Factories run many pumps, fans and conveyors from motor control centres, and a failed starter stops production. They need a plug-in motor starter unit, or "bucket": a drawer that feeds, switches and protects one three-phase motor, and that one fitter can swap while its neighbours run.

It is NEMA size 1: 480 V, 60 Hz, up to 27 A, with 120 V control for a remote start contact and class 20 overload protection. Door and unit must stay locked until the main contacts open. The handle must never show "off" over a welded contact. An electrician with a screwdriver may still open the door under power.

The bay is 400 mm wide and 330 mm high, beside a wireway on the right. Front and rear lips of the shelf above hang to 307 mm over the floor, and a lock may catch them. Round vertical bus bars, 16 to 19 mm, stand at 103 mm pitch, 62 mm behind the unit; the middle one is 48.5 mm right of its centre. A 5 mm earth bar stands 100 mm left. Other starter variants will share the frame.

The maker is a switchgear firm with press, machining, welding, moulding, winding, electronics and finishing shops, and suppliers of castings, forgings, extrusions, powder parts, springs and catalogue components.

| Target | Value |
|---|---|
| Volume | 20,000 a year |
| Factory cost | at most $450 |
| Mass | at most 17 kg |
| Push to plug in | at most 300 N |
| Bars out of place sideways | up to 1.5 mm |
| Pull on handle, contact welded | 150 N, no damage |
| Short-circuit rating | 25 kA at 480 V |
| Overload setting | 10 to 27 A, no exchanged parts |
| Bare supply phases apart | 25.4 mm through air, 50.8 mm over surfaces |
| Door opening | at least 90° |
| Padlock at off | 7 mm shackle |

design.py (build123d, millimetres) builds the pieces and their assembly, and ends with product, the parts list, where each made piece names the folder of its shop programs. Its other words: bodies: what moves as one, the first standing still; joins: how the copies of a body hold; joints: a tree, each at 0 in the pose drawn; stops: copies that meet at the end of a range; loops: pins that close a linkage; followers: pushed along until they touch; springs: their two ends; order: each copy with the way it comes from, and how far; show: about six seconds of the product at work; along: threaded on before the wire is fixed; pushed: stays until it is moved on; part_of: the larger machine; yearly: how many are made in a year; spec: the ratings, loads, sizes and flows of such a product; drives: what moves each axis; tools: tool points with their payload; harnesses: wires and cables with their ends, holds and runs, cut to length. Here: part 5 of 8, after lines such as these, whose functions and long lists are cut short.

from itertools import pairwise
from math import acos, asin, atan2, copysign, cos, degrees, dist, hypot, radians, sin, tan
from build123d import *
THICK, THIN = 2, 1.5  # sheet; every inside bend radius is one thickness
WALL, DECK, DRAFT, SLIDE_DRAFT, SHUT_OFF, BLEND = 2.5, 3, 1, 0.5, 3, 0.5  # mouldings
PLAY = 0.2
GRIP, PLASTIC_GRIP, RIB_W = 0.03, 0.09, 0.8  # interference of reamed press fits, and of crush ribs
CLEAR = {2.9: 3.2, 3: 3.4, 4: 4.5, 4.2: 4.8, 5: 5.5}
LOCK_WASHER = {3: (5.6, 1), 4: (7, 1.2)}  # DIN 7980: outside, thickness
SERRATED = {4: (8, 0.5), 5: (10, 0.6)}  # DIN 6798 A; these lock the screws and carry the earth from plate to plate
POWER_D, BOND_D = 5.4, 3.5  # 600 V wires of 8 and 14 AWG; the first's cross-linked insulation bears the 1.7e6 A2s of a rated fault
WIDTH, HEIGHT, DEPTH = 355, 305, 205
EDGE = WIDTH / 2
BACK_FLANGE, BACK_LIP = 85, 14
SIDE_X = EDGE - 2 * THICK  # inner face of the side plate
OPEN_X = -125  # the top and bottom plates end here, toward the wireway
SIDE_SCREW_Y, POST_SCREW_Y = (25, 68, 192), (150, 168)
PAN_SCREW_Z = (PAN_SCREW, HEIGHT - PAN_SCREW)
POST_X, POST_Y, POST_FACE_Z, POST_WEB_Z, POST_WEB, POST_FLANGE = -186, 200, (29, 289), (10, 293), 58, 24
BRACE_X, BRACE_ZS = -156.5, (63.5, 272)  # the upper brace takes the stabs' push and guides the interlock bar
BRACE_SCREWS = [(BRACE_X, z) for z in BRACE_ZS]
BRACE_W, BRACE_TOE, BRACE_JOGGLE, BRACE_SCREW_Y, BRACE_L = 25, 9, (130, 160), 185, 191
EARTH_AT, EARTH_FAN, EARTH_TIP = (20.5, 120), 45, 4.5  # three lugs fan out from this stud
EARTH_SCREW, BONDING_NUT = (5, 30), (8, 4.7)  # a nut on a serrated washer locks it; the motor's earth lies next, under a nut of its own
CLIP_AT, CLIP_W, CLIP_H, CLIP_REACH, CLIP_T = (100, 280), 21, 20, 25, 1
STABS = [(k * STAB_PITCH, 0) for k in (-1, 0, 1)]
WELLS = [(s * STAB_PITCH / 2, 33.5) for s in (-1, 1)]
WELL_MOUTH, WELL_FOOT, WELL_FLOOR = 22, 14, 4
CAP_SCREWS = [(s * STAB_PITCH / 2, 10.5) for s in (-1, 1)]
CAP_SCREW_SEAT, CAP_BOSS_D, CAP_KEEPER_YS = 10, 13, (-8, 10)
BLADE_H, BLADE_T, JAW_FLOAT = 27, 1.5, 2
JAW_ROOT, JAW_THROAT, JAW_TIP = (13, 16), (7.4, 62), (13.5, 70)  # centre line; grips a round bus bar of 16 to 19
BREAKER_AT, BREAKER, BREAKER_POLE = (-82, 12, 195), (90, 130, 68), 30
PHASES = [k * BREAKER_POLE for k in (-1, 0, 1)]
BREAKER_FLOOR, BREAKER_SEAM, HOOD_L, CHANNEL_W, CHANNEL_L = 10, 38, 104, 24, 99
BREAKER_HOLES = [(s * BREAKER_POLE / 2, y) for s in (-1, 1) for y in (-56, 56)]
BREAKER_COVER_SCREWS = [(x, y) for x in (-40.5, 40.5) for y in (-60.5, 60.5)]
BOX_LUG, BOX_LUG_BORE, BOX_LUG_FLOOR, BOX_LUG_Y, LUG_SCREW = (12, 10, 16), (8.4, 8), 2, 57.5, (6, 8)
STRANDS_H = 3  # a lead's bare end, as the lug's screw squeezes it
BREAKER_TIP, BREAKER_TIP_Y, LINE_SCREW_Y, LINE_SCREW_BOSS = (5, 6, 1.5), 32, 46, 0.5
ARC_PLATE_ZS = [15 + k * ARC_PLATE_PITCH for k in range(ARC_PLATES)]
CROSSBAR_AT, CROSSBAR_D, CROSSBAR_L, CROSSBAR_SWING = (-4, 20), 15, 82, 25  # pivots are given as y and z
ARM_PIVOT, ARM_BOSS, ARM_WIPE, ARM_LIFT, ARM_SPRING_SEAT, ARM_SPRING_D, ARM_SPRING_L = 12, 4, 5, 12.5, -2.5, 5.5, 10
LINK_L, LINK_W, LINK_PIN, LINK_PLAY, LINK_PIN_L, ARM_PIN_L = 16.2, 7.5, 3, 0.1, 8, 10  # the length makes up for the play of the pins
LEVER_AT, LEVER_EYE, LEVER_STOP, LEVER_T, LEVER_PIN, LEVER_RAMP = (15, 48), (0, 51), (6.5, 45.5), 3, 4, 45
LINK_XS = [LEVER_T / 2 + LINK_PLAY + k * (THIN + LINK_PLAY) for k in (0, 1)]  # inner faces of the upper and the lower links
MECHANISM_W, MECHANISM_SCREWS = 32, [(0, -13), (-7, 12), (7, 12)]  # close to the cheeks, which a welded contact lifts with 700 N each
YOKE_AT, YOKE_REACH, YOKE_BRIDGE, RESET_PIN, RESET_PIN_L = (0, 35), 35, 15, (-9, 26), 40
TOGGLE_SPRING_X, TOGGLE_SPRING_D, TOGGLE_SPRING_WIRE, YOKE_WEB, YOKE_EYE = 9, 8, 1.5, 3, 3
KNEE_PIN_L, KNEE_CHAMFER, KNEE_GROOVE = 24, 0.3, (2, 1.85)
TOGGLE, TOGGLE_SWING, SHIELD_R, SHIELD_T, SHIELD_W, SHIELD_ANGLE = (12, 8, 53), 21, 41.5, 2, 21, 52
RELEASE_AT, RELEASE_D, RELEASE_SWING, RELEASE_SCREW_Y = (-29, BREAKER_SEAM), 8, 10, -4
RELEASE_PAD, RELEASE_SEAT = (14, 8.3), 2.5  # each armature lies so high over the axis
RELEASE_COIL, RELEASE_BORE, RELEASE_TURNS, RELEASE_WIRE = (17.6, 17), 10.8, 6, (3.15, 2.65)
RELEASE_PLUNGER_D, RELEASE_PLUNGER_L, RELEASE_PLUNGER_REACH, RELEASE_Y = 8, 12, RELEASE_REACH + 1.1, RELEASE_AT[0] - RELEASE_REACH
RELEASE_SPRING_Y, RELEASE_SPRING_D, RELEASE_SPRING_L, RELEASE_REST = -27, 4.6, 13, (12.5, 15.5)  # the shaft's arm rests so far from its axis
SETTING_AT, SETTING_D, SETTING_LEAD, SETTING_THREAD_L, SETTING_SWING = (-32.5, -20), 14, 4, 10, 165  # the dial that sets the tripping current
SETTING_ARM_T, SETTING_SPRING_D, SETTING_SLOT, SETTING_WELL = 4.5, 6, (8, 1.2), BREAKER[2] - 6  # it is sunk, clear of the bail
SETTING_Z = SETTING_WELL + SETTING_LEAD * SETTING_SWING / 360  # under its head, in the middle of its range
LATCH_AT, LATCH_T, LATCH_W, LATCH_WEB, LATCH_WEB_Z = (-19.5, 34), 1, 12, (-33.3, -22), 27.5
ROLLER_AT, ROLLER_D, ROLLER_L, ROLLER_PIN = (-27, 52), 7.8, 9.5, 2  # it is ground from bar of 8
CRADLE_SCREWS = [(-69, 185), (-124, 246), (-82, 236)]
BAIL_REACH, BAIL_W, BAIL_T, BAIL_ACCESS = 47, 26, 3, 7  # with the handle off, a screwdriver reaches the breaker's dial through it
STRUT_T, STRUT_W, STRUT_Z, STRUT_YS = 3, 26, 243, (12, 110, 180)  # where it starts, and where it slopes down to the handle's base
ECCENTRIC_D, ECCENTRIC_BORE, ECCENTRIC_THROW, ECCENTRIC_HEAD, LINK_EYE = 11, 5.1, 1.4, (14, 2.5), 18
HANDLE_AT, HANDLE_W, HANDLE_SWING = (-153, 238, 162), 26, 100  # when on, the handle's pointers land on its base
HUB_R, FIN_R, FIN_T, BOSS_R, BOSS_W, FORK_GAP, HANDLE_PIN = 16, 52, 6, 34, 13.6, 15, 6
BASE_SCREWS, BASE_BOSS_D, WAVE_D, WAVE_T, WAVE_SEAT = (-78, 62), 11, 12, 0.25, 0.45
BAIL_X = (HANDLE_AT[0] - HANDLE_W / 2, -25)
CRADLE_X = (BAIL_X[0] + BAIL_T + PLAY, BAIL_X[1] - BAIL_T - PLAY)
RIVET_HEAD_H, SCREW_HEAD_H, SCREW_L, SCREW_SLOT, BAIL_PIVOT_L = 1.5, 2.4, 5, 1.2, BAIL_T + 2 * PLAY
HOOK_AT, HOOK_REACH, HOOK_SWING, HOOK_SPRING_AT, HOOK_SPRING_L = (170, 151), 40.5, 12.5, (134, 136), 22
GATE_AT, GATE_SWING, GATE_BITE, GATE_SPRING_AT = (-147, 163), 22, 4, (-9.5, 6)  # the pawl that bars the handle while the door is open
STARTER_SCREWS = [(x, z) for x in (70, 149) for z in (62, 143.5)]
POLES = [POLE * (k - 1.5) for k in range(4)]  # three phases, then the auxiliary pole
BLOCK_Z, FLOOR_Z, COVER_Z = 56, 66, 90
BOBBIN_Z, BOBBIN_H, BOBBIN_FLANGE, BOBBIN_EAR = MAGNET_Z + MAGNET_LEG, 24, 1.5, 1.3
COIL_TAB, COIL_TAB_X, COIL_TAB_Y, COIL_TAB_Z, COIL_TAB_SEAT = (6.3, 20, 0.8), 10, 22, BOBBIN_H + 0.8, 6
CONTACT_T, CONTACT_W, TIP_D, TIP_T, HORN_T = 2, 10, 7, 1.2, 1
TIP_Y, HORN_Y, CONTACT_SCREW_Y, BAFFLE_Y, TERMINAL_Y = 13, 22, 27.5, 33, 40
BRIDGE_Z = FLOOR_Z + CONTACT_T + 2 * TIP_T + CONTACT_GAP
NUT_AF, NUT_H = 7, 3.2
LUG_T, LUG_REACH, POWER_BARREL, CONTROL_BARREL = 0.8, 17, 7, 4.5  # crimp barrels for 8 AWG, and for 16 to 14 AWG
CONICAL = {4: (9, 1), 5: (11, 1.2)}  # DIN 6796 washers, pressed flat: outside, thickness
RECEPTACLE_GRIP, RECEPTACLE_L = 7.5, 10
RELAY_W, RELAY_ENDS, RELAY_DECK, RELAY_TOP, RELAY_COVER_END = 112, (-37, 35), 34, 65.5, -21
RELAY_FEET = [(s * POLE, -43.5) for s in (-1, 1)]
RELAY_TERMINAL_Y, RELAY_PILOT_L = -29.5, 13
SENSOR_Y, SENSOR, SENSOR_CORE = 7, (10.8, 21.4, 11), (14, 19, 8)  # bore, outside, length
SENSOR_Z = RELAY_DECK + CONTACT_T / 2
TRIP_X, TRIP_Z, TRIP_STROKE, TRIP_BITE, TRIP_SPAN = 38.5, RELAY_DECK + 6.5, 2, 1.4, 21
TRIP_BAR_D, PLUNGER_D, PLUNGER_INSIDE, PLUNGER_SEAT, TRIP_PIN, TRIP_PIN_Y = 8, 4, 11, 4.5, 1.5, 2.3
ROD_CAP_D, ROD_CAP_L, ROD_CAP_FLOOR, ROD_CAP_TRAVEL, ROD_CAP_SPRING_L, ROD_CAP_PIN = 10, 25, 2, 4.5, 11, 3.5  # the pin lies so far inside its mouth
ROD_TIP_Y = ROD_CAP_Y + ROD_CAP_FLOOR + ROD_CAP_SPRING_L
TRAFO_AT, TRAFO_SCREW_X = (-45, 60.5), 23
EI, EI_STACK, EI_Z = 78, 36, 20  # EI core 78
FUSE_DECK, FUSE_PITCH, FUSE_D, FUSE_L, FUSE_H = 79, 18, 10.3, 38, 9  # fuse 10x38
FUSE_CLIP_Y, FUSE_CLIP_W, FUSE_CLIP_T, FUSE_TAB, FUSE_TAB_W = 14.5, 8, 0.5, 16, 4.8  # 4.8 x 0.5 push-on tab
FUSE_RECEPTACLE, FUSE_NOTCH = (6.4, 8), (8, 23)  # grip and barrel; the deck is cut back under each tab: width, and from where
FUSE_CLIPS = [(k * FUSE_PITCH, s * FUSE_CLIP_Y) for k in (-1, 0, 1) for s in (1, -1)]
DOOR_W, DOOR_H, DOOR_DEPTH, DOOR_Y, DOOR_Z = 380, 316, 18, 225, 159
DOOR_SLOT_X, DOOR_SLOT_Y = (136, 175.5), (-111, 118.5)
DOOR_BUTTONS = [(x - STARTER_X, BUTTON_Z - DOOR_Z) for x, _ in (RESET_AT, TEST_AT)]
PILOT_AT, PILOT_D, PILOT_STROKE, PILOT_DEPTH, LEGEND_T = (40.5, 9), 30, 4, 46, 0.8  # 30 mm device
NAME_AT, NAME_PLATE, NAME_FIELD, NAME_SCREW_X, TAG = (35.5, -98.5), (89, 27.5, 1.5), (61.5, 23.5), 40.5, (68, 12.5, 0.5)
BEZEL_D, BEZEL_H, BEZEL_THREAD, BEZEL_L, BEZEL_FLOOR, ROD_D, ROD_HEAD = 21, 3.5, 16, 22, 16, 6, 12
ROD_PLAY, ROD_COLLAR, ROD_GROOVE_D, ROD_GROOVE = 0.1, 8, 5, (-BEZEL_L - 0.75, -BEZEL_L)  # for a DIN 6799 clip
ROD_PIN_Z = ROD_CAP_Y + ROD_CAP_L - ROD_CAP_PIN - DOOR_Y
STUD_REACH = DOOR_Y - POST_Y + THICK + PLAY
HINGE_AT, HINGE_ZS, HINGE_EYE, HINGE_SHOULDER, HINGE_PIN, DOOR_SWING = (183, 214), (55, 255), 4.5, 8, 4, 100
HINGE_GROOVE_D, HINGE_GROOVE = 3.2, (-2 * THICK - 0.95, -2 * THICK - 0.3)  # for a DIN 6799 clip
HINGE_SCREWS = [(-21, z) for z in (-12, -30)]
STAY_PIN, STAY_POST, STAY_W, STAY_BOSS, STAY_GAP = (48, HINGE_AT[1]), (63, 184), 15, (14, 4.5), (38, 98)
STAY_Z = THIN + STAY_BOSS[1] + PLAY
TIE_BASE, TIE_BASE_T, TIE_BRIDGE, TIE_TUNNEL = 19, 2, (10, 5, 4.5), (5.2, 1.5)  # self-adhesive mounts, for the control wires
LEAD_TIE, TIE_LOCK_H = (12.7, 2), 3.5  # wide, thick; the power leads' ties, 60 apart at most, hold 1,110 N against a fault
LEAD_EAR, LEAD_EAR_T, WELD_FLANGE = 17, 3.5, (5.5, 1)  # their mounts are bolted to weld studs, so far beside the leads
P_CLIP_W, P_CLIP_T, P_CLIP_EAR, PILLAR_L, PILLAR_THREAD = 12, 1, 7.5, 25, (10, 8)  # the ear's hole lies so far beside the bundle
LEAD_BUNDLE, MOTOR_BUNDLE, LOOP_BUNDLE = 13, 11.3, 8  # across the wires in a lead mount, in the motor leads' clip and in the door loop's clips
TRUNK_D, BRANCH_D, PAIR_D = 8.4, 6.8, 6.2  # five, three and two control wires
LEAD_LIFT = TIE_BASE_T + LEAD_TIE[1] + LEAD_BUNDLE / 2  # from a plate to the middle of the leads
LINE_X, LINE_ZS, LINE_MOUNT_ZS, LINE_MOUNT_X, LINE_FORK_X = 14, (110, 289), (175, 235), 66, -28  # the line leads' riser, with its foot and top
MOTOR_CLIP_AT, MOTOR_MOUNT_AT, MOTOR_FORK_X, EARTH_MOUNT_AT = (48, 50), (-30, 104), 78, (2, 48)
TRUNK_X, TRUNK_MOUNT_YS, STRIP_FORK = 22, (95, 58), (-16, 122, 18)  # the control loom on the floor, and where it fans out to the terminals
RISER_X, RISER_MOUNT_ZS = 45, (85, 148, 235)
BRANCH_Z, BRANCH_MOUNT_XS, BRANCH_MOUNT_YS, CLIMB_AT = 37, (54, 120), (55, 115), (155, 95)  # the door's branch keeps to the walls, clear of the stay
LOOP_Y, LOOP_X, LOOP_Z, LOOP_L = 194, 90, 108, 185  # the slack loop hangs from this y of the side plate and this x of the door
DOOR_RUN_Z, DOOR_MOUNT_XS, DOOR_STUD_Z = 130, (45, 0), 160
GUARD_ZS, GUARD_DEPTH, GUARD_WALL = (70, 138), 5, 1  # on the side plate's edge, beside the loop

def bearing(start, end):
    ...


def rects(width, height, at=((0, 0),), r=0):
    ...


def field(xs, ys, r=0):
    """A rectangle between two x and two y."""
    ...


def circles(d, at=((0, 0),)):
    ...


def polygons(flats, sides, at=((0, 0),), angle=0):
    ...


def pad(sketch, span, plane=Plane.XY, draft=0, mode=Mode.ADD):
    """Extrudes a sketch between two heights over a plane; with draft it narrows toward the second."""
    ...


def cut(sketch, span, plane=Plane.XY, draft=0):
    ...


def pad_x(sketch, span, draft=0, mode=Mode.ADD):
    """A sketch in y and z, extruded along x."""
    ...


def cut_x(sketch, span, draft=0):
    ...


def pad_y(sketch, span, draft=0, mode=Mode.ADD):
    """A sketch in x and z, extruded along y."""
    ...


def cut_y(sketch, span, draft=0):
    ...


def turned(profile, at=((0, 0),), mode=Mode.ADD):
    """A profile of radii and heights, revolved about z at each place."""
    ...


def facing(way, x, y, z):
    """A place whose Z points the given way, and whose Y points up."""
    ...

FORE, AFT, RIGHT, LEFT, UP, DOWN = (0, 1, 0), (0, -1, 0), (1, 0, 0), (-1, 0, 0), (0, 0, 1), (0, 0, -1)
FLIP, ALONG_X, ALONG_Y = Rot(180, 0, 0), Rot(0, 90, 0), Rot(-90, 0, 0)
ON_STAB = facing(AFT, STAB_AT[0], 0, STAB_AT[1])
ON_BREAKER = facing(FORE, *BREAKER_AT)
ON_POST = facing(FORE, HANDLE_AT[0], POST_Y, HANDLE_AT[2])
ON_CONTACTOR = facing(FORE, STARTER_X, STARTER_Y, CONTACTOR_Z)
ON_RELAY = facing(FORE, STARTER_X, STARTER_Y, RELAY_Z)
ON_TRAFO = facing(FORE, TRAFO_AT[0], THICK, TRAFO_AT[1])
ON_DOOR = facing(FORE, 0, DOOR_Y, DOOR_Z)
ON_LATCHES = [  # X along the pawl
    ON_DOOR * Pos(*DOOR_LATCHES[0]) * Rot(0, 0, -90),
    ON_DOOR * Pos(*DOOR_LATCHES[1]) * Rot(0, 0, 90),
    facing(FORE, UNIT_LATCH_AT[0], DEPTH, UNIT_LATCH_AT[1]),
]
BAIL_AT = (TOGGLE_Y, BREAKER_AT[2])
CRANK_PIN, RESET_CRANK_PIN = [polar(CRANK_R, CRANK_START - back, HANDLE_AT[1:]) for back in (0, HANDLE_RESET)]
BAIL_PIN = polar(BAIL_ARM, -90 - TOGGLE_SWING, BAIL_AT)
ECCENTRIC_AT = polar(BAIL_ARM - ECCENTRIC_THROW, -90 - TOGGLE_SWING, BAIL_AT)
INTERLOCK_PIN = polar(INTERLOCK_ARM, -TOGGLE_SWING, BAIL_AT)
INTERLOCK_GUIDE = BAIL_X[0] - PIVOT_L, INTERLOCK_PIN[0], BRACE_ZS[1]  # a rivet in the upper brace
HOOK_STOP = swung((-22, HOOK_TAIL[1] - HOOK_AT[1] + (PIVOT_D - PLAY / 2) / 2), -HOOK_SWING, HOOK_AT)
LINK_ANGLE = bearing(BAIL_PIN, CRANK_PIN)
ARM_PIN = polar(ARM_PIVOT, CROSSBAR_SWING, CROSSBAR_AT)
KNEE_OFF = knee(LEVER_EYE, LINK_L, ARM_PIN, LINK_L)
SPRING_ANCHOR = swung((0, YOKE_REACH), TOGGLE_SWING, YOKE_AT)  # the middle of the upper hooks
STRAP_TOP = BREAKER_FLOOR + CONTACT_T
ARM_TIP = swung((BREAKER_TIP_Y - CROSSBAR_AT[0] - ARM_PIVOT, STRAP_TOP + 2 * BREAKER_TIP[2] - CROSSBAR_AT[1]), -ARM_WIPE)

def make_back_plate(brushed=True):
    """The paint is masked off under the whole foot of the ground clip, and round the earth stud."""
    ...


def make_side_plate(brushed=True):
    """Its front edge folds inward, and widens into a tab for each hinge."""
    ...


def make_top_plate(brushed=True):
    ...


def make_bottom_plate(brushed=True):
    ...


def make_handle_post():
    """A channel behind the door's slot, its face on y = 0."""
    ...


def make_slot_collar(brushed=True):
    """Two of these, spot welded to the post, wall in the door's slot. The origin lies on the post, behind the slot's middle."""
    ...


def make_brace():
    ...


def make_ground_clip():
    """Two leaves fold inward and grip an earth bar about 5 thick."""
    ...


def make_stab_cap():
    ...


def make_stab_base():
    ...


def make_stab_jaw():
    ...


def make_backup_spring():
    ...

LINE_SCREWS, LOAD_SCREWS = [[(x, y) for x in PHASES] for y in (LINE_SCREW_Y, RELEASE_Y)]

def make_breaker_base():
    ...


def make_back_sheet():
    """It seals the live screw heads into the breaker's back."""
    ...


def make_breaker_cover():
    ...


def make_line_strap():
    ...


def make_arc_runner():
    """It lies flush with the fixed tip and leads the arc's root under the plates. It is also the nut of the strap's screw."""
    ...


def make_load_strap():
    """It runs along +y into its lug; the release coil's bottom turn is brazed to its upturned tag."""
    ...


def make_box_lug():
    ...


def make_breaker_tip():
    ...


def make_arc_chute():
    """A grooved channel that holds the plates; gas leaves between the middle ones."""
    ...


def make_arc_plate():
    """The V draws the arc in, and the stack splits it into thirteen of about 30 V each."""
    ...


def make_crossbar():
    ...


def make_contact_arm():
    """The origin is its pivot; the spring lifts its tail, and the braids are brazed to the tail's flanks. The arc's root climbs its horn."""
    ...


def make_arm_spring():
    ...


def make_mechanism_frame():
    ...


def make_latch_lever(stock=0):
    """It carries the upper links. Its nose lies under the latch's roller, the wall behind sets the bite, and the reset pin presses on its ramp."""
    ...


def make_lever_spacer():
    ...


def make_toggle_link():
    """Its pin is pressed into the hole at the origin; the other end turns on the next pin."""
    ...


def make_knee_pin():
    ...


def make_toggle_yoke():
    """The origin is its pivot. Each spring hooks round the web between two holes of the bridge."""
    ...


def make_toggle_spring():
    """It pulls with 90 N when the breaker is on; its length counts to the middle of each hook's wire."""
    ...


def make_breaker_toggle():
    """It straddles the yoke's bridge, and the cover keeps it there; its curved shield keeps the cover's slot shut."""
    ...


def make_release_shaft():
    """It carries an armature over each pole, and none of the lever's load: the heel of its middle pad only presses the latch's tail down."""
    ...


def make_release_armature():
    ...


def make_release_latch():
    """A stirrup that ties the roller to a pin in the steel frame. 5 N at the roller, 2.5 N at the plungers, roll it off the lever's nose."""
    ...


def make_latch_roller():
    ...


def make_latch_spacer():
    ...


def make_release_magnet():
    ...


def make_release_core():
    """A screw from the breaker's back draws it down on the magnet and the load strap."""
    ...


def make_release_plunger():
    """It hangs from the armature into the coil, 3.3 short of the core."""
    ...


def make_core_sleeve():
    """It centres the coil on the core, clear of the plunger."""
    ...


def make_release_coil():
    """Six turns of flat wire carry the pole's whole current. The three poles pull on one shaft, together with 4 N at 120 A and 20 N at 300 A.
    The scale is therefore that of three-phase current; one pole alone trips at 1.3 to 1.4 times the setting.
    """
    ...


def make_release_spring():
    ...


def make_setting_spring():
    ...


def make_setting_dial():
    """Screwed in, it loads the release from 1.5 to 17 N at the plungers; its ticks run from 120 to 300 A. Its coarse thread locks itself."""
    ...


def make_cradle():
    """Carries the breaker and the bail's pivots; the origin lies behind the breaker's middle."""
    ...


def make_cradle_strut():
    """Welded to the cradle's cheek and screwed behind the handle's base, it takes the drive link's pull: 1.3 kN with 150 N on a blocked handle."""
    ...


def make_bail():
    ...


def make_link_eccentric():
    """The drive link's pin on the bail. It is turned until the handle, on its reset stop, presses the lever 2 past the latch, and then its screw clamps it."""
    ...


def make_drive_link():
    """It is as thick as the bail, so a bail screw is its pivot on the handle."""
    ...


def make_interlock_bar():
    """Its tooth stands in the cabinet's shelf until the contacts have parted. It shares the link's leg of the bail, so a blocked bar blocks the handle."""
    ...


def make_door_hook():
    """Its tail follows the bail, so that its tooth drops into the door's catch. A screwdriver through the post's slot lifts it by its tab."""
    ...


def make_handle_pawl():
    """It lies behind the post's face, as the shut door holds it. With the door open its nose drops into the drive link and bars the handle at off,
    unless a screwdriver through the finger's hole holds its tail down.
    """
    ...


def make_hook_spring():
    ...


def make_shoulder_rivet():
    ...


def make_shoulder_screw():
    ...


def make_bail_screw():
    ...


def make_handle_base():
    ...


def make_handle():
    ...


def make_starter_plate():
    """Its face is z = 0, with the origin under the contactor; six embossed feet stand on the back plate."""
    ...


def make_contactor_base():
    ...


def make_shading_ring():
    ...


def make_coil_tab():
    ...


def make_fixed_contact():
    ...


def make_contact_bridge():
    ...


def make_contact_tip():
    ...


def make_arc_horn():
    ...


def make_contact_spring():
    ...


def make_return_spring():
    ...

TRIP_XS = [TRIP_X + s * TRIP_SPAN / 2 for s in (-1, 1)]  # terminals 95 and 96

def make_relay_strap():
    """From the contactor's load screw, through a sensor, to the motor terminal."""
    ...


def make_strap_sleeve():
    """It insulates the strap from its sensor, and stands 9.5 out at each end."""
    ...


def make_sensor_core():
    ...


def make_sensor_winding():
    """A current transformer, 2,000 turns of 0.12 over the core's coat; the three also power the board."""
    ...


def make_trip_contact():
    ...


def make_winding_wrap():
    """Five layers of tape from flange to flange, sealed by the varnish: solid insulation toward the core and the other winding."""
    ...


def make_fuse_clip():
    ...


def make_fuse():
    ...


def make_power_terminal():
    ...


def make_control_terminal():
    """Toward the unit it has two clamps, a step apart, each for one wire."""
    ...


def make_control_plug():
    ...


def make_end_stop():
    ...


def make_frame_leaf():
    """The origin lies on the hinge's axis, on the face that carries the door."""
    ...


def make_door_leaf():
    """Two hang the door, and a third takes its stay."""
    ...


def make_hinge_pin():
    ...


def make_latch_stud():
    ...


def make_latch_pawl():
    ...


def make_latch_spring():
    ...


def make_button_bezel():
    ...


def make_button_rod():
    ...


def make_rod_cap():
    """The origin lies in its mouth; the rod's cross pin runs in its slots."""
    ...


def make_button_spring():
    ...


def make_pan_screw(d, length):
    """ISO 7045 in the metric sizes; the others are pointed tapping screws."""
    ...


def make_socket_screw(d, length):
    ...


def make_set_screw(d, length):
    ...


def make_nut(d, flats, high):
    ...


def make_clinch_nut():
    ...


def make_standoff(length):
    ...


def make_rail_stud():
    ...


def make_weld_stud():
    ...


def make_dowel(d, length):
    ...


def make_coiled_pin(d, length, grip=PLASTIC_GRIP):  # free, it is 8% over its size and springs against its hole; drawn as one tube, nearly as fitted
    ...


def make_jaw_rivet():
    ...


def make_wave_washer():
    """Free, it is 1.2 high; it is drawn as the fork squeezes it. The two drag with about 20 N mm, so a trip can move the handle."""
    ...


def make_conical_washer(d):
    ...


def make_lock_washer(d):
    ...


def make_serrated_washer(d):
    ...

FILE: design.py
def make_receptacle(w, t, grip, length):
    """A crimped push-on receptacle for a tab of w x t; the origin lies at the tab's end, and the barrel points along +y."""
    with BuildPart() as receptacle:
        pad_y(rects(w + 1.2, 3, r=1.2), (-grip, 2))
        pad_y(circles(3.6), (2, length))
        cut_y(rects(w, t - GRIP), (-grip, 0))
    return receptacle.part


def make_e_clip(groove, outside, t):
    with BuildPart() as clip:
        pad(circles(outside) - circles(groove) - field((0, outside), (-0.4 * groove, 0.4 * groove)), (0, t))
    return clip.part


def make_ring_lug(d, barrel):
    """A crimped ring for a screw of d; the barrel points along +y."""
    with BuildPart() as lug:
        pad(circles(2 * d + 0.5) + field((-d / 2, d / 2), (0, LUG_REACH - 6)), (0, LUG_T))
        pad_y(circles(barrel, [(0, barrel / 2)]), (LUG_REACH - 9, LUG_REACH))
        cut(circles(d + 0.3), (0, LUG_T))
    return lug.part


def make_tie_mount():
    """The wires run along x over its bridge, and their tie passes under it."""
    (length, width, high), (tie, gap) = TIE_BRIDGE, TIE_TUNNEL
    with BuildPart() as mount:
        pad(rects(TIE_BASE, TIE_BASE, r=2), (0, TIE_BASE_T))
        pad(rects(length, width, r=1), (TIE_BASE_T, high))
        cut(rects(tie, TIE_BASE), (TIE_BASE_T, TIE_BASE_T + gap))
    return mount.part


def make_lead_mount():
    """The origin lies amid its leads, which run along x through its tie; its ear takes a weld stud."""
    (w, t), ear, half = LEAD_TIE, [(0, -LEAD_EAR)], LEAD_TIE[0] / 2 + 2
    with BuildPart() as mount:
        pad(field((-half, half), (-LEAD_EAR - half, LEAD_BUNDLE / 2), 2), (-LEAD_LIFT, LEAD_EAR_T - LEAD_LIFT))
        cut(circles(CLEAR[4], ear), (-LEAD_LIFT, 0))
        cut(circles(WELD_FLANGE[0] + 0.5, ear), (-LEAD_LIFT, WELD_FLANGE[1] + PLAY - LEAD_LIFT))
        pad_x(circles(LEAD_BUNDLE + 2 * t) - circles(LEAD_BUNDLE), (-w / 2, w / 2))
        pad(rects(w + 1, w / 2 + 2 * t, r=0.8), ((LEAD_BUNDLE + t) / 2, (LEAD_BUNDLE + t) / 2 + TIE_LOCK_H))
    return mount.part


def p_clip_eye(d):
    """The y and z of a P-clip's bundle of d, from the hole in its ear."""
    return P_CLIP_EAR + d / 2, P_CLIP_T + d / 2


def make_p_clip(d):
    """The origin lies under the hole in its doubled ear; the bundle runs along x."""
    eye, half = p_clip_eye(d), P_CLIP_W / 2
    with BuildPart() as clip:
        pad(circles(P_CLIP_W) + field((-half, half), (0, eye[0])), (0, 2 * P_CLIP_T))
        pad_x(circles(d + 2 * P_CLIP_T, [eye]), (-half, half))
        cut_x(circles(d, [eye]), (-half, half))
        cut(circles(CLEAR[4]), (0, 2 * P_CLIP_T))
    return clip.part


def make_pillar():
    """It screws onto a weld stud, and carries a P-clip on its own."""
    bore, top = PILLAR_THREAD[0], PILLAR_L + PILLAR_THREAD[1]
    with BuildPart() as pillar:
        pad(polygons(NUT_AF, 6), (0, PILLAR_L))
        turned([(0, PILLAR_L), (2, PILLAR_L), (2, top - 0.5), (1.55, top), (0, top)])
        cut(circles(4), (0, bore))
    return pillar.part


def make_edge_guard():
    """The origin lies on the middle of the sheet's edge."""
    half = THICK / 2 + GUARD_WALL
    with BuildPart() as guard:
        pad(field((-GUARD_WALL, GUARD_DEPTH), (-half, half), 0.9) - field((0, GUARD_DEPTH), (-THICK / 2, THICK / 2)), GUARD_ZS)
    return guard.part


# ================================================================ Assembly
def in_breaker(at, angle=0, x=0):
    """A place at that y and z of the breaker, turned about its X."""
    return ON_BREAKER * Pos(x, *at) * Rot(angle, 0, 0)


ON_SIDE_SCREWS = [facing(RIGHT, EDGE - THICK * (y > BACK_FLANGE), y, z) for z in PAN_SCREW_Z for y in SIDE_SCREW_Y]
ON_POST_SCREWS = [*[facing(LEFT, OPEN_X - THICK, y, z) for z in PAN_SCREW_Z for y in POST_SCREW_Y], *[facing(LEFT, POST_X, BRACE_SCREW_Y, z) for z in BRACE_ZS]]
ON_HINGE_SCREWS = [facing(FORE, HINGE_AT[0] + x, DEPTH + THICK, level + z) for level in HINGE_ZS for x, z in HINGE_SCREWS]
ON_GROUND_SCREW, ON_RELAY_SCREWS = facing(FORE, CLIP_AT[0], THICK, CLIP_AT[1]), [ON_RELAY * Pos(*at, DECK) for at in RELAY_FEET]
ON_PAWL_SCREWS = [place * Pos(0, 0, -STUD_REACH - THICK) * FLIP for place in ON_LATCHES]
ON_BRACE_SCREWS, ON_CRADLE_SCREWS, ON_STARTER_SCREWS = [[facing(FORE, x, 2 * THICK, z) for x, z in at] for at in (BRACE_SCREWS, CRADLE_SCREWS, STARTER_SCREWS)]
ON_TRAFO_SCREWS = [ON_TRAFO * Pos(s * TRAFO_SCREW_X, 0, THICK) for s in (-1, 1)]
ON_HANDLE_SCREWS = [ON_POST * Pos(0, y, -THICK - under) * FLIP for y, under in zip(BASE_SCREWS, (0, STRUT_T))]
ON_ECCENTRIC_SCREW = facing(LEFT, BAIL_X[0] - BAIL_PIVOT_L - ECCENTRIC_HEAD[1], *ECCENTRIC_AT)
OVER_WASHER = {d: Pos(0, 0, t) for d, (_, t) in SERRATED.items()}
ON_JAWS = [ON_STAB * Pos(*at) for at in STABS]
ON_PHASES = [ON_BREAKER * Pos(x, 0) for x in PHASES]
ON_BOX_LUGS = [place * Pos(0, s * BOX_LUG_Y, BREAKER_FLOOR) for s in (1, -1) for place in ON_PHASES]  # three line ends, three load ends
ON_CROSSBAR, ON_YOKE, ON_RELEASE = in_breaker(CROSSBAR_AT, CROSSBAR_SWING), in_breaker(YOKE_AT, TOGGLE_SWING), in_breaker(RELEASE_AT)
ON_ARMS = [ON_CROSSBAR * Pos(x, ARM_PIVOT) for x in PHASES]
ON_ARM_SPRINGS = [ON_CROSSBAR * Pos(x, 0, ARM_SPRING_SEAT) for x in PHASES]
ON_TOGGLE_LINKS = [
    in_breaker(start, bearing(start, end), s * (x + THIN / 2)) for x, (start, end) in zip(LINK_XS, pairwise([LEVER_EYE, KNEE_OFF, ARM_PIN])) for s in (-1, 1)
]

ON_TOGGLE_SPRINGS = [
    in_breaker(KNEE_OFF, bearing(KNEE_OFF, SPRING_ANCHOR) - 90, s * TOGGLE_SPRING_X) * Pos(0, 0, -(KNEE_GROOVE[0] + TOGGLE_SPRING_WIRE) / 2) * Rot(0, 0, 90)
    for s in (-1, 1)
]
ON_RELEASE_MAGNETS = [place * Pos(0, RELEASE_Y, STRAP_TOP) for place in ON_PHASES]
ON_RELEASE_COILS = [place * Pos(0, 0, THICK + 0.3 + RELEASE_COIL[1] / 2) for place in ON_RELEASE_MAGNETS]
ON_RELEASE_ARMATURES = [ON_RELEASE * Pos(x, 0, RELEASE_SEAT) for x in PHASES]
ON_RELEASE_SPRING = ON_BREAKER * Pos(0, RELEASE_SPRING_Y, LATCH_WEB_Z - RELEASE_SPRING_L)
ON_LINE_SCREWS = [ON_BREAKER * Pos(*at, BREAKER_FLOOR - DECK - LINE_SCREW_BOSS) * FLIP for at in LINE_SCREWS]
ON_LOAD_SCREWS = [ON_BREAKER * Pos(*at, BREAKER_FLOOR - DECK) * FLIP for at in LOAD_SCREWS]
ON_SETTING_DIAL, ON_SETTING_SPRING = [ON_BREAKER * Pos(*SETTING_AT, z) for z in (SETTING_Z, BREAKER_SEAM + SETTING_ARM_T)]
ON_ENDS = [ON_CONTACTOR * Pos(x, 0, FLOOR_Z) * Rot(0, 0, turn) for turn in (0, 180) for x in POLES]  # four line ends, four load ends
ON_BRIDGES = [ON_CONTACTOR * Pos(x, 0, BRIDGE_Z) for x in POLES]
ON_STRAPPED = [place * Pos(0, TERMINAL_Y, 2 * CONTACT_T) for place in ON_ENDS[4:7]]
ON_LUG_SEATS = [  # the contactor's four line ends, the auxiliary pole's lower end, the relay's three outlets
    *[place * Pos(0, TERMINAL_Y, CONTACT_T) for place in (*ON_ENDS[:4], ON_ENDS[7])],
    *[ON_RELAY * Pos(x, RELAY_TERMINAL_Y, RELAY_DECK + CONTACT_T) * Rot(0, 0, 180) for x in POLES[:3]],
]
TWO_LUGS = (0, 1, 3)  # on the line ends the lugs lie barrel down, so that these take a second one back to back
ON_LUGS = [place * Pos(0, 0, LUG_T) * Rot(0, 180, 0) if k < 4 else place for k, place in enumerate(ON_LUG_SEATS)]
ON_SECOND_LUGS = [ON_LUG_SEATS[k] * Pos(0, 0, LUG_T) for k in TWO_LUGS]
ON_TERMINALS = [*[place * Pos(0, 0, LUG_T * (1 + (k in TWO_LUGS))) for k, place in enumerate(ON_LUG_SEATS)], *ON_STRAPPED]
ON_COIL_TABS = [ON_CONTACTOR * Pos(s * COIL_TAB_X, COIL_TAB_Y, BOBBIN_Z + COIL_TAB_Z) for s in (1, -1)]
ON_TRIP_LUGS = [ON_RELAY * Pos(x, RELAY_TERMINAL_Y, RELAY_DECK + THIN) * Rot(0, 0, 180) for x in TRIP_XS]
ON_EARTH = facing(FORE, EARTH_AT[0], THICK, EARTH_AT[1])
ON_EARTH_LUGS = [  # X2, motor, door
    ON_EARTH * OVER_WASHER[5] * Pos(0, 0, BONDING_NUT[1] + level) * Rot(0, 0, 180 - (k - 1) * EARTH_FAN)
    for k, level in enumerate((LUG_T + BONDING_NUT[1], 0, 2 * LUG_T + BONDING_NUT[1]))
]
ON_SENSORS = [ON_RELAY * Pos(x, SENSOR_Y, SENSOR_Z) * ALONG_Y for x in POLES[:3]]
ON_TRIP = ON_RELAY * Pos(TRIP_X, 0, TRIP_Z)
ON_SPOOL = ON_TRAFO * Pos(0, 0, EI_Z + EI_STACK / 2) * ALONG_Y
ON_FUSE_CLIPS = [ON_TRAFO * Pos(x, y, FUSE_DECK) * Rot(0, 0, 180 * (y < 0)) for x, y in FUSE_CLIPS]
ON_HINGES = [Pos(*HINGE_AT, z) for z in HINGE_ZS]
ON_STAY = Pos(*STAY_PIN, STAY_Z + THICK)
ON_DOOR_LEAVES = [*ON_HINGES, ON_STAY]
ON_BUTTONS = [ON_DOOR * Pos(*at) for at in DOOR_BUTTONS]
ON_ROD_CAPS = [place * Pos(0, 0, ROD_PIN_Z + ROD_CAP_PIN) * FLIP for place in ON_BUTTONS]
ON_CAP_SPRINGS = [place * Pos(0, 0, ROD_TIP_Y - DOOR_Y) * FLIP for place in ON_BUTTONS]
ON_PILOT, ON_NAME = ON_DOOR * Pos(*PILOT_AT), ON_DOOR * Pos(*NAME_AT)
ON_DOOR_STUD = facing(AFT, LOOP_X, DOOR_Y - THIN, DOOR_STUD_Z) * Rot(0, 0, 180)
ON_BAIL = Pos(BREAKER_AT[0], *BAIL_AT) * Rot(-TOGGLE_SWING, 0, 0)
ON_HOOK_SPRING = Pos(OPEN_X + PLAY / 2, *HOOK_SPRING_AT)
ON_GATE = facing(AFT, GATE_AT[0], POST_Y - THICK, GATE_AT[1])
ON_GATE_SPRING = ON_GATE * Pos(*GATE_SPRING_AT, PLAY / 2) * ALONG_Y

# What holds the wires; each has its X along them
UPRIGHT = Rot(0, 0, 90)
ON_LEAD_MOUNTS = [
    *[facing(FORE, LINE_X, THICK + LEAD_LIFT, z) * UPRIGHT for z in LINE_MOUNT_ZS], facing(FORE, LINE_MOUNT_X, THICK + LEAD_LIFT, LINE_ZS[1]),
]
ON_MOTOR_MOUNT = Pos(*MOTOR_MOUNT_AT, THIN + LEAD_LIFT)
ON_CLIP_STUDS = [  # on the bottom plate, the side plate and the door
    Pos(*MOTOR_CLIP_AT, THIN) * Pos(0, -p_clip_eye(MOTOR_BUNDLE)[0]),
    *[place * UPRIGHT * Pos(0, -p_clip_eye(LOOP_BUNDLE)[0]) for place in (facing(LEFT, SIDE_X, LOOP_Y, LOOP_Z), facing(AFT, LOOP_X, DOOR_Y - THIN, LOOP_Z))],
]
ON_MOUNT_STUDS = [place * Pos(0, -LEAD_EAR, -LEAD_LIFT) for place in (*ON_LEAD_MOUNTS, ON_MOTOR_MOUNT)]
ON_PILLARS = [place * Pos(0, 0, WELD_FLANGE[1]) for place in ON_CLIP_STUDS[:2]]
ON_P_CLIPS = [*[place * Pos(0, 0, PILLAR_L) for place in ON_PILLARS], ON_CLIP_STUDS[2] * Pos(0, 0, WELD_FLANGE[1])]
TIE_MOUNTS = {  # its place, and the bundle that it holds
    **{f"riser {k}": (facing(FORE, RISER_X, THICK, z) * UPRIGHT, d) for k, (z, d) in enumerate(zip(RISER_MOUNT_ZS, (BRANCH_D, PAIR_D, PAIR_D)), 1)},
    **{f"back {k}": (facing(FORE, x, THICK, BRANCH_Z), d) for k, (x, d) in enumerate(zip(BRANCH_MOUNT_XS, (TRUNK_D, BRANCH_D)), 1)},
    **{f"floor {k}": (Pos(TRUNK_X, y, THIN) * UPRIGHT, TRUNK_D) for k, y in enumerate(TRUNK_MOUNT_YS, 1)},
    "earth": (Pos(*EARTH_MOUNT_AT, THIN) * UPRIGHT, POWER_D),
    **{f"side {k}": (facing(LEFT, SIDE_X, y, BRANCH_Z), BRANCH_D) for k, y in enumerate(BRANCH_MOUNT_YS, 1)},
    "side 3": (facing(LEFT, SIDE_X, *CLIMB_AT) * UPRIGHT, BRANCH_D),
    **{f"door {k}": (facing(AFT, x, DOOR_Y - THIN, DOOR_RUN_Z), PAIR_D) for k, x in enumerate(DOOR_MOUNT_XS, 1)},
}


if __name__ == "__main__":
    frame_washer, mounting_washer, strap_sleeve = make_serrated_washer(4), make_serrated_washer(5), make_strap_sleeve()
    mounting_screw, fixing_screw, terminal_screw = make_pan_screw(5, 10), make_pan_screw(4, 8), make_pan_screw(4, 10)
    strap_screw, magnet_screw, release_screw, bail_screw = make_pan_screw(3, 8), make_pan_screw(4, 12), make_pan_screw(2.9, 8), make_bail_screw()
    arc_runner, latch_spacer, slot_collar = make_arc_runner(), make_latch_spacer(), make_slot_collar()
    conical_washer, lock_washer, mechanism_washer, receptacle = make_conical_washer(4), make_lock_washer(4), make_lock_washer(3), make_receptacle(*COIL_TAB[::2], RECEPTACLE_GRIP, RECEPTACLE_L)
    small_screw, short_screw, pilot_screw = make_pan_screw(2.9, 9.5), make_pan_screw(2.9, 6.5), make_pan_screw(3, 6)
    cap_screw, body_screw, cover_screw, well_screw = make_pan_screw(4.2, 19), make_pan_screw(4.2, 50), make_pan_screw(2.9, 13), make_socket_screw(4, 10)
    breaker_screw, core_screw, foot_screw, name_screw = make_socket_screw(4, 50), make_pan_screw(4, 45), make_pan_screw(4.2, 13), make_pan_screw(2.2, 6.5)
    nut, bezel_nut = make_nut(4, NUT_AF, NUT_H), make_nut(BEZEL_THREAD, 24, 8)
    breaker_standoff, core_standoff, rail_stud = make_standoff(BREAKER_AT[1] - THICK), make_standoff(EI_Z), make_rail_stud()
    power_lug, trip_lug = make_ring_lug(4, POWER_BARREL), make_ring_lug(3, CONTROL_BARREL)
    small_lug, bonding_lug = make_ring_lug(4, CONTROL_BARREL), make_ring_lug(5, CONTROL_BARREL)
    lead_mount, tie_mount, loop_clip, pillar = make_lead_mount(), make_tie_mount(), make_p_clip(LOOP_BUNDLE), make_pillar()
    hinge_clip, rod_clip = make_e_clip(HINGE_GROOVE_D, 7, 0.6), make_e_clip(ROD_GROOVE_D, 11, 0.7)
    brace, jaw, backup_spring, jaw_rivet = make_brace(), make_stab_jaw(), make_backup_spring(), make_jaw_rivet()
    line_strap, load_strap, box_lug, lug_screw, breaker_tip = make_line_strap(), make_load_strap(), make_box_lug(), make_set_screw(*LUG_SCREW), make_breaker_tip()
    arc_chute, arc_plate, contact_arm = make_arc_chute(), make_arc_plate(), make_contact_arm()
    arm_spring, arm_pin = make_arm_spring(), make_coiled_pin(LINK_PIN, ARM_PIN_L)
    toggle_link, toggle_spring, lever_spacer, link_pin = make_toggle_link(), make_toggle_spring(), make_lever_spacer(), make_dowel(LINK_PIN, LINK_PIN_L)
    release_magnet, release_core, release_coil = make_release_magnet(), make_release_core(), make_release_coil()
    release_armature, release_plunger, core_sleeve, hook_spring = make_release_armature(), make_release_plunger(), make_core_sleeve(), make_hook_spring()
    shoulder_screw, shoulder_rivet, wave_washer = make_shoulder_screw(), make_shoulder_rivet(), make_wave_washer()
    shading_ring, coil_tab, return_spring, contact_spring = make_shading_ring(), make_coil_tab(), make_return_spring(), make_contact_spring()
    fixed_contact, bridge, contact_tip, arc_horn = make_fixed_contact(), make_contact_bridge(), make_contact_tip(), make_arc_horn()
    strap, sensor_core, sensor_winding, trip_contact = make_relay_strap(), make_sensor_core(), make_sensor_winding(), make_trip_contact()
    fuse_clip, fuse, end_stop = make_fuse_clip(), make_fuse(), make_end_stop()
    power_terminal, control_terminal, control_plug = make_power_terminal(), make_control_terminal(), make_control_plug()
    frame_leaf, door_leaf, hinge_pin = make_frame_leaf(), make_door_leaf(), make_hinge_pin()
    latch_stud, latch_pawl, latch_spring = make_latch_stud(), make_latch_pawl(), make_latch_spring()
    bezel, button_rod, button_spring = make_button_bezel(), make_button_rod(), make_button_spring()
    rod_cap, cap_pin, winding_wrap = make_rod_cap(), make_coiled_pin(TRIP_PIN, ROD_CAP_D, GRIP / 2), make_winding_wrap()
    fuse_receptacle, bonding_nut, weld_stud = make_receptacle(FUSE_TAB_W, FUSE_CLIP_T, *FUSE_RECEPTACLE), make_nut(5, *BONDING_NUT), make_weld_stud()

    assembly = Compound(children=[
        Location() * make_back_plate(),  # Back plate-1
        facing(RIGHT, SIDE_X, 0, 0) * make_side_plate(),  # Side plate-1
        Pos(0, 0, HEIGHT) * make_top_plate(),  # Top plate-1
        Location() * make_bottom_plate(),  # Bottom plate-1
        Pos(0, POST_Y) * make_handle_post(),  # Handle post-1
        *[ON_DOOR * Pos(sum(DOOR_SLOT_X) / 2, sum(DOOR_SLOT_Y) / 2, POST_Y - DOOR_Y) * Rot(0, 0, turn) * slot_collar for turn in (0, 180)],  # Slot collar
        *[Pos(x, THICK, z) * brace for x, z in BRACE_SCREWS],  # Brace
        *[place * OVER_WASHER[4] * fixing_screw for place in ON_SIDE_SCREWS],  # Side screw
        *[place * OVER_WASHER[4] * fixing_screw for place in ON_POST_SCREWS],  # Post screw
        *[place * OVER_WASHER[5] * mounting_screw for place in ON_BRACE_SCREWS],  # Brace screw
        facing(AFT, CLIP_AT[0], 0, CLIP_AT[1]) * make_ground_clip(),  # Ground clip-1
        facing(AFT, CLIP_AT[0], -CLIP_T, CLIP_AT[1]) * make_clinch_nut(),  # Clinch nut-1
        ON_GROUND_SCREW * OVER_WASHER[4] * fixing_screw,  # Ground screw-1
        *[place * frame_washer for place in (*ON_SIDE_SCREWS, *ON_POST_SCREWS, *ON_HINGE_SCREWS, ON_GROUND_SCREW, *ON_RELAY_SCREWS, *ON_PAWL_SCREWS)],  # Frame washer
        *[place * mounting_washer for place in (*ON_BRACE_SCREWS, *ON_CRADLE_SCREWS, *ON_STARTER_SCREWS, *ON_TRAFO_SCREWS, *ON_HANDLE_SCREWS, ON_EARTH)],  # Mounting washer
        ON_EARTH_LUGS[1] * make_ring_lug(5, POWER_BARREL),  # Earth lug-1
        *[place * bonding_lug for place in ON_EARTH_LUGS[::2]],  # Bonding lug
        ON_EARTH_LUGS[-1] * Pos(0, 0, LUG_T) * make_conical_washer(5),  # Earth washer-1
        ON_EARTH * Pos(0, 0, EARTH_SCREW[1] - THICK - EARTH_TIP) * make_set_screw(*EARTH_SCREW),  # Earth screw-1
        ON_EARTH_LUGS[1] * Pos(0, 0, LUG_T) * bonding_nut,  # Bonding nut-1
        ON_EARTH_LUGS[-1] * Pos(0, 0, LUG_T + CONICAL[5][1]) * bonding_nut,  # Bonding nut-2
        ON_EARTH * OVER_WASHER[5] * bonding_nut,  # Bonding nut-3

        ON_STAB * make_stab_cap(),  # Stab cap-1
        ON_STAB * make_stab_base(),  # Stab base-1
        *[place * jaw for place in ON_JAWS],  # Stab jaw
        *[place * backup_spring for place in ON_JAWS],  # Backup spring
        *[place * Pos(0, 0, JAW_ROOT[1] + BLADE_T / 2) * jaw_rivet for place in ON_JAWS],  # Stab rivet
        *[ON_STAB * Pos(*at, CAP_SCREW_SEAT) * FLIP * cap_screw for at in CAP_SCREWS],  # Stab screw
        *[ON_STAB * Pos(*at, WELL_FLOOR) * lock_washer for at in WELLS],  # Lock washer
        *[ON_STAB * Pos(*at, WELL_FLOOR + LOCK_WASHER[4][1]) * well_screw for at in WELLS],  # Well screw

        ON_BREAKER * make_breaker_base(),  # Breaker base-1
        ON_BREAKER * make_breaker_cover(),  # Breaker cover-1
        *[ON_BREAKER * Pos(*at, BREAKER_SEAM + DECK) * small_screw for at in BREAKER_COVER_SCREWS],  # Breaker cover screw
        *[place * Pos(0, 0, BREAKER_FLOOR) * line_strap for place in ON_PHASES],  # Line strap
        *[place * Pos(0, 0, BREAKER_FLOOR) * Rot(0, 0, 180) * load_strap for place in ON_PHASES],  # Load strap
        *[place * Pos(0, 0, STRAP_TOP) * arc_runner for place in ON_PHASES],  # Arc runner
        *[place * Pos(0, 0, LOCK_WASHER[3][1]) * strap_screw for place in ON_LINE_SCREWS],  # Strap screw
        *[place * Pos(0, 0, CONICAL[4][1]) * magnet_screw for place in ON_LOAD_SCREWS],  # Magnet screw
        *[place * conical_washer for place in ON_LOAD_SCREWS],  # Magnet washer
        ON_BREAKER * make_back_sheet(),  # Back sheet-1
        *[place * box_lug for place in ON_BOX_LUGS],  # Box lug
        *[place * Pos(0, 0, CONTACT_T + STRANDS_H + LUG_SCREW[1]) * lug_screw for place in ON_BOX_LUGS],  # Lug screw
        *[place * Pos(0, BREAKER_TIP_Y, STRAP_TOP) * breaker_tip for place in ON_PHASES],  # Breaker tip
        *[place * Pos(0, *ARM_TIP) * Rot(180 - ARM_WIPE, 0, 0) * breaker_tip for place in ON_ARMS],  # Breaker tip
        *[place * arc_chute for place in ON_PHASES],  # Arc chute
        *[place * Pos(0, 0, z) * arc_plate for place in ON_PHASES for z in ARC_PLATE_ZS],  # Arc plate
        ON_CROSSBAR * make_crossbar(),  # Crossbar-1
        *[place * contact_arm for place in ON_ARMS],  # Contact arm
        *[place * Pos(-ARM_PIN_L / 2, 0) * ALONG_X * arm_pin for place in ON_ARMS],  # Arm pin
        *[place * arm_spring for place in ON_ARM_SPRINGS],  # Arm spring
        ON_BREAKER * make_mechanism_frame(),  # Mechanism frame-1
        *[ON_BREAKER * Pos(*at, BREAKER_FLOOR - DECK) * FLIP * mechanism_washer for at in MECHANISM_SCREWS],  # Mechanism washer
        *[place * mechanism_washer for place in ON_LINE_SCREWS],  # Mechanism washer
        *[ON_BREAKER * Pos(*at, BREAKER_FLOOR - DECK - LOCK_WASHER[3][1]) * FLIP * pilot_screw for at in MECHANISM_SCREWS],  # Mechanism screw
        ON_BREAKER * make_latch_lever(),  # Latch lever-1
        in_breaker(LEVER_AT, x=-MECHANISM_W / 2) * ALONG_X * make_dowel(LEVER_PIN, MECHANISM_W),  # Lever pin-1
        *[in_breaker(LEVER_AT, x=s * (MECHANISM_W / 2 - THICK)) * Rot(0, -s * 90, 0) * lever_spacer for s in (-1, 1)],  # Lever spacer
        *[place * toggle_link for place in ON_TOGGLE_LINKS],  # Toggle link
        *[in_breaker(at, x=-LINK_PIN_L / 2) * ALONG_X * link_pin for at in (LEVER_EYE, LEVER_STOP)],  # Link pin
        in_breaker(KNEE_OFF) * ALONG_X * make_knee_pin(),  # Knee pin-1
        ON_YOKE * make_toggle_yoke(),  # Toggle yoke-1
        ON_YOKE * Pos(-RESET_PIN_L / 2, *RESET_PIN) * ALONG_X * make_dowel(LEVER_PIN, RESET_PIN_L),  # Reset pin-1
        *[place * toggle_spring for place in ON_TOGGLE_SPRINGS],  # Toggle spring
        ON_YOKE * make_breaker_toggle(),  # Breaker toggle-1
        ON_RELEASE * make_release_shaft(),  # Release shaft-1
        *[place * release_armature for place in ON_RELEASE_ARMATURES],  # Release armature
        *[place * Pos(0, -RELEASE_PLUNGER_REACH) * release_plunger for place in ON_RELEASE_ARMATURES],  # Release plunger
        ON_BREAKER * make_release_latch(),  # Release latch-1
        in_breaker(LATCH_AT, x=-MECHANISM_W / 2) * ALONG_X * make_dowel(LINK_PIN, MECHANISM_W),  # Latch pin-1
        *[in_breaker(LATCH_AT, x=s * (MECHANISM_W / 2 - THICK)) * Rot(0, -s * 90, 0) * latch_spacer for s in (-1, 1)],  # Latch spacer
        in_breaker(ROLLER_AT) * ALONG_X * make_latch_roller(),  # Latch roller-1
        in_breaker(ROLLER_AT, x=-LATCH_W / 2) * ALONG_X * make_dowel(ROLLER_PIN, LATCH_W),  # Roller pin-1
        *[place * Pos(0, RELEASE_SCREW_Y, THICK) * release_screw for place in ON_RELEASE_ARMATURES],  # Release screw
        *[place * release_magnet for place in ON_RELEASE_MAGNETS],  # Release magnet
        *[place * release_core for place in ON_RELEASE_MAGNETS],  # Release core
        *[place * core_sleeve for place in ON_RELEASE_MAGNETS],  # Core sleeve
        *[place * release_coil for place in ON_RELEASE_COILS],  # Release coil
        ON_RELEASE_SPRING * make_release_spring(),  # Release spring-1
        ON_SETTING_SPRING * make_setting_spring(),  # Setting spring-1
        ON_SETTING_DIAL * make_setting_dial(),  # Setting dial-1

        Pos(BREAKER_AT[0], THICK, BREAKER_AT[2]) * make_cradle(),  # Cradle-1
        Location() * make_cradle_strut(),  # Cradle strut-1
        *[place * OVER_WASHER[5] * mounting_screw for place in ON_CRADLE_SCREWS],  # Cradle screw
        *[ON_BREAKER * Pos(*at, THICK - BREAKER_AT[1]) * breaker_standoff for at in BREAKER_HOLES],  # Breaker standoff
        *[ON_BREAKER * Pos(*at, BREAKER_SEAM + DECK) * lock_washer for at in BREAKER_HOLES],  # Lock washer
        *[ON_BREAKER * Pos(*at, BREAKER_SEAM + DECK + LOCK_WASHER[4][1]) * breaker_screw for at in BREAKER_HOLES],  # Breaker screw
        ON_BAIL * make_bail(),  # Bail-1
        facing(LEFT, CRADLE_X[0], *BAIL_AT) * bail_screw,  # Bail screw-1
        facing(RIGHT, CRADLE_X[1], *BAIL_AT) * bail_screw,  # Bail screw-2
        facing(LEFT, BAIL_X[0], *BAIL_PIN) * Rot(0, 0, TOGGLE_SWING) * make_link_eccentric(),  # Link eccentric-1
        ON_ECCENTRIC_SCREW * mounting_washer,  # Mounting washer-15
        ON_ECCENTRIC_SCREW * OVER_WASHER[5] * make_socket_screw(5, 10),  # Eccentric screw-1
        facing(LEFT, BAIL_X[0], *CRANK_PIN) * bail_screw,  # Bail screw-3
        facing(RIGHT, BAIL_X[0] - PLAY - BAIL_T, *BAIL_PIN) * Rot(0, 0, LINK_ANGLE) * make_drive_link(),  # Drive link-1
        facing(LEFT, BAIL_X[0] - PLAY, *INTERLOCK_PIN) * make_interlock_bar(),  # Interlock bar-1
        facing(LEFT, BAIL_X[0], *INTERLOCK_PIN) * shoulder_screw,  # Shoulder screw-1
        facing(RIGHT, *INTERLOCK_GUIDE) * shoulder_rivet,  # Shoulder rivet-1
        facing(RIGHT, OPEN_X + PLAY, *HOOK_AT) * make_door_hook(),  # Door hook-1
        facing(RIGHT, OPEN_X, *HOOK_AT) * shoulder_rivet,  # Shoulder rivet-2
        facing(RIGHT, OPEN_X, *HOOK_STOP) * shoulder_rivet,  # Shoulder rivet-3
        *[in_breaker(YOKE_AT, x=s * MECHANISM_W / 2) * Rot(0, s * 90, 0) * shoulder_rivet for s in (-1, 1)],  # Shoulder rivet
        ON_GATE * Pos(0, 0, PLAY) * make_handle_pawl(),  # Handle pawl-1
        ON_GATE * shoulder_rivet,  # Shoulder rivet-6
        *[place * hook_spring for place in (ON_HOOK_SPRING, ON_GATE_SPRING)],  # Hook spring
        ON_POST * make_handle_base(),  # Handle base-1
        Pos(*HANDLE_AT) * make_handle(),  # Handle-1
        facing(RIGHT, BAIL_X[0], *HANDLE_AT[1:]) * make_dowel(HANDLE_PIN, HANDLE_W),  # Handle pin-1
        *[facing(way, *HANDLE_AT) * Pos(0, 0, FORK_GAP / 2 - WAVE_SEAT) * wave_washer for way in (RIGHT, LEFT)],  # Wave washer
        ON_HANDLE_SCREWS[0] * OVER_WASHER[5] * make_pan_screw(5, 12),  # Handle screw-1
        ON_HANDLE_SCREWS[1] * OVER_WASHER[5] * make_socket_screw(5, 16),  # Strut screw-1

        ON_CONTACTOR * make_starter_plate(),  # Starter plate-1
        *[place * OVER_WASHER[5] * mounting_screw for place in ON_STARTER_SCREWS],  # Starter screw
        ON_CONTACTOR * make_contactor_base(),  # Contactor base-1
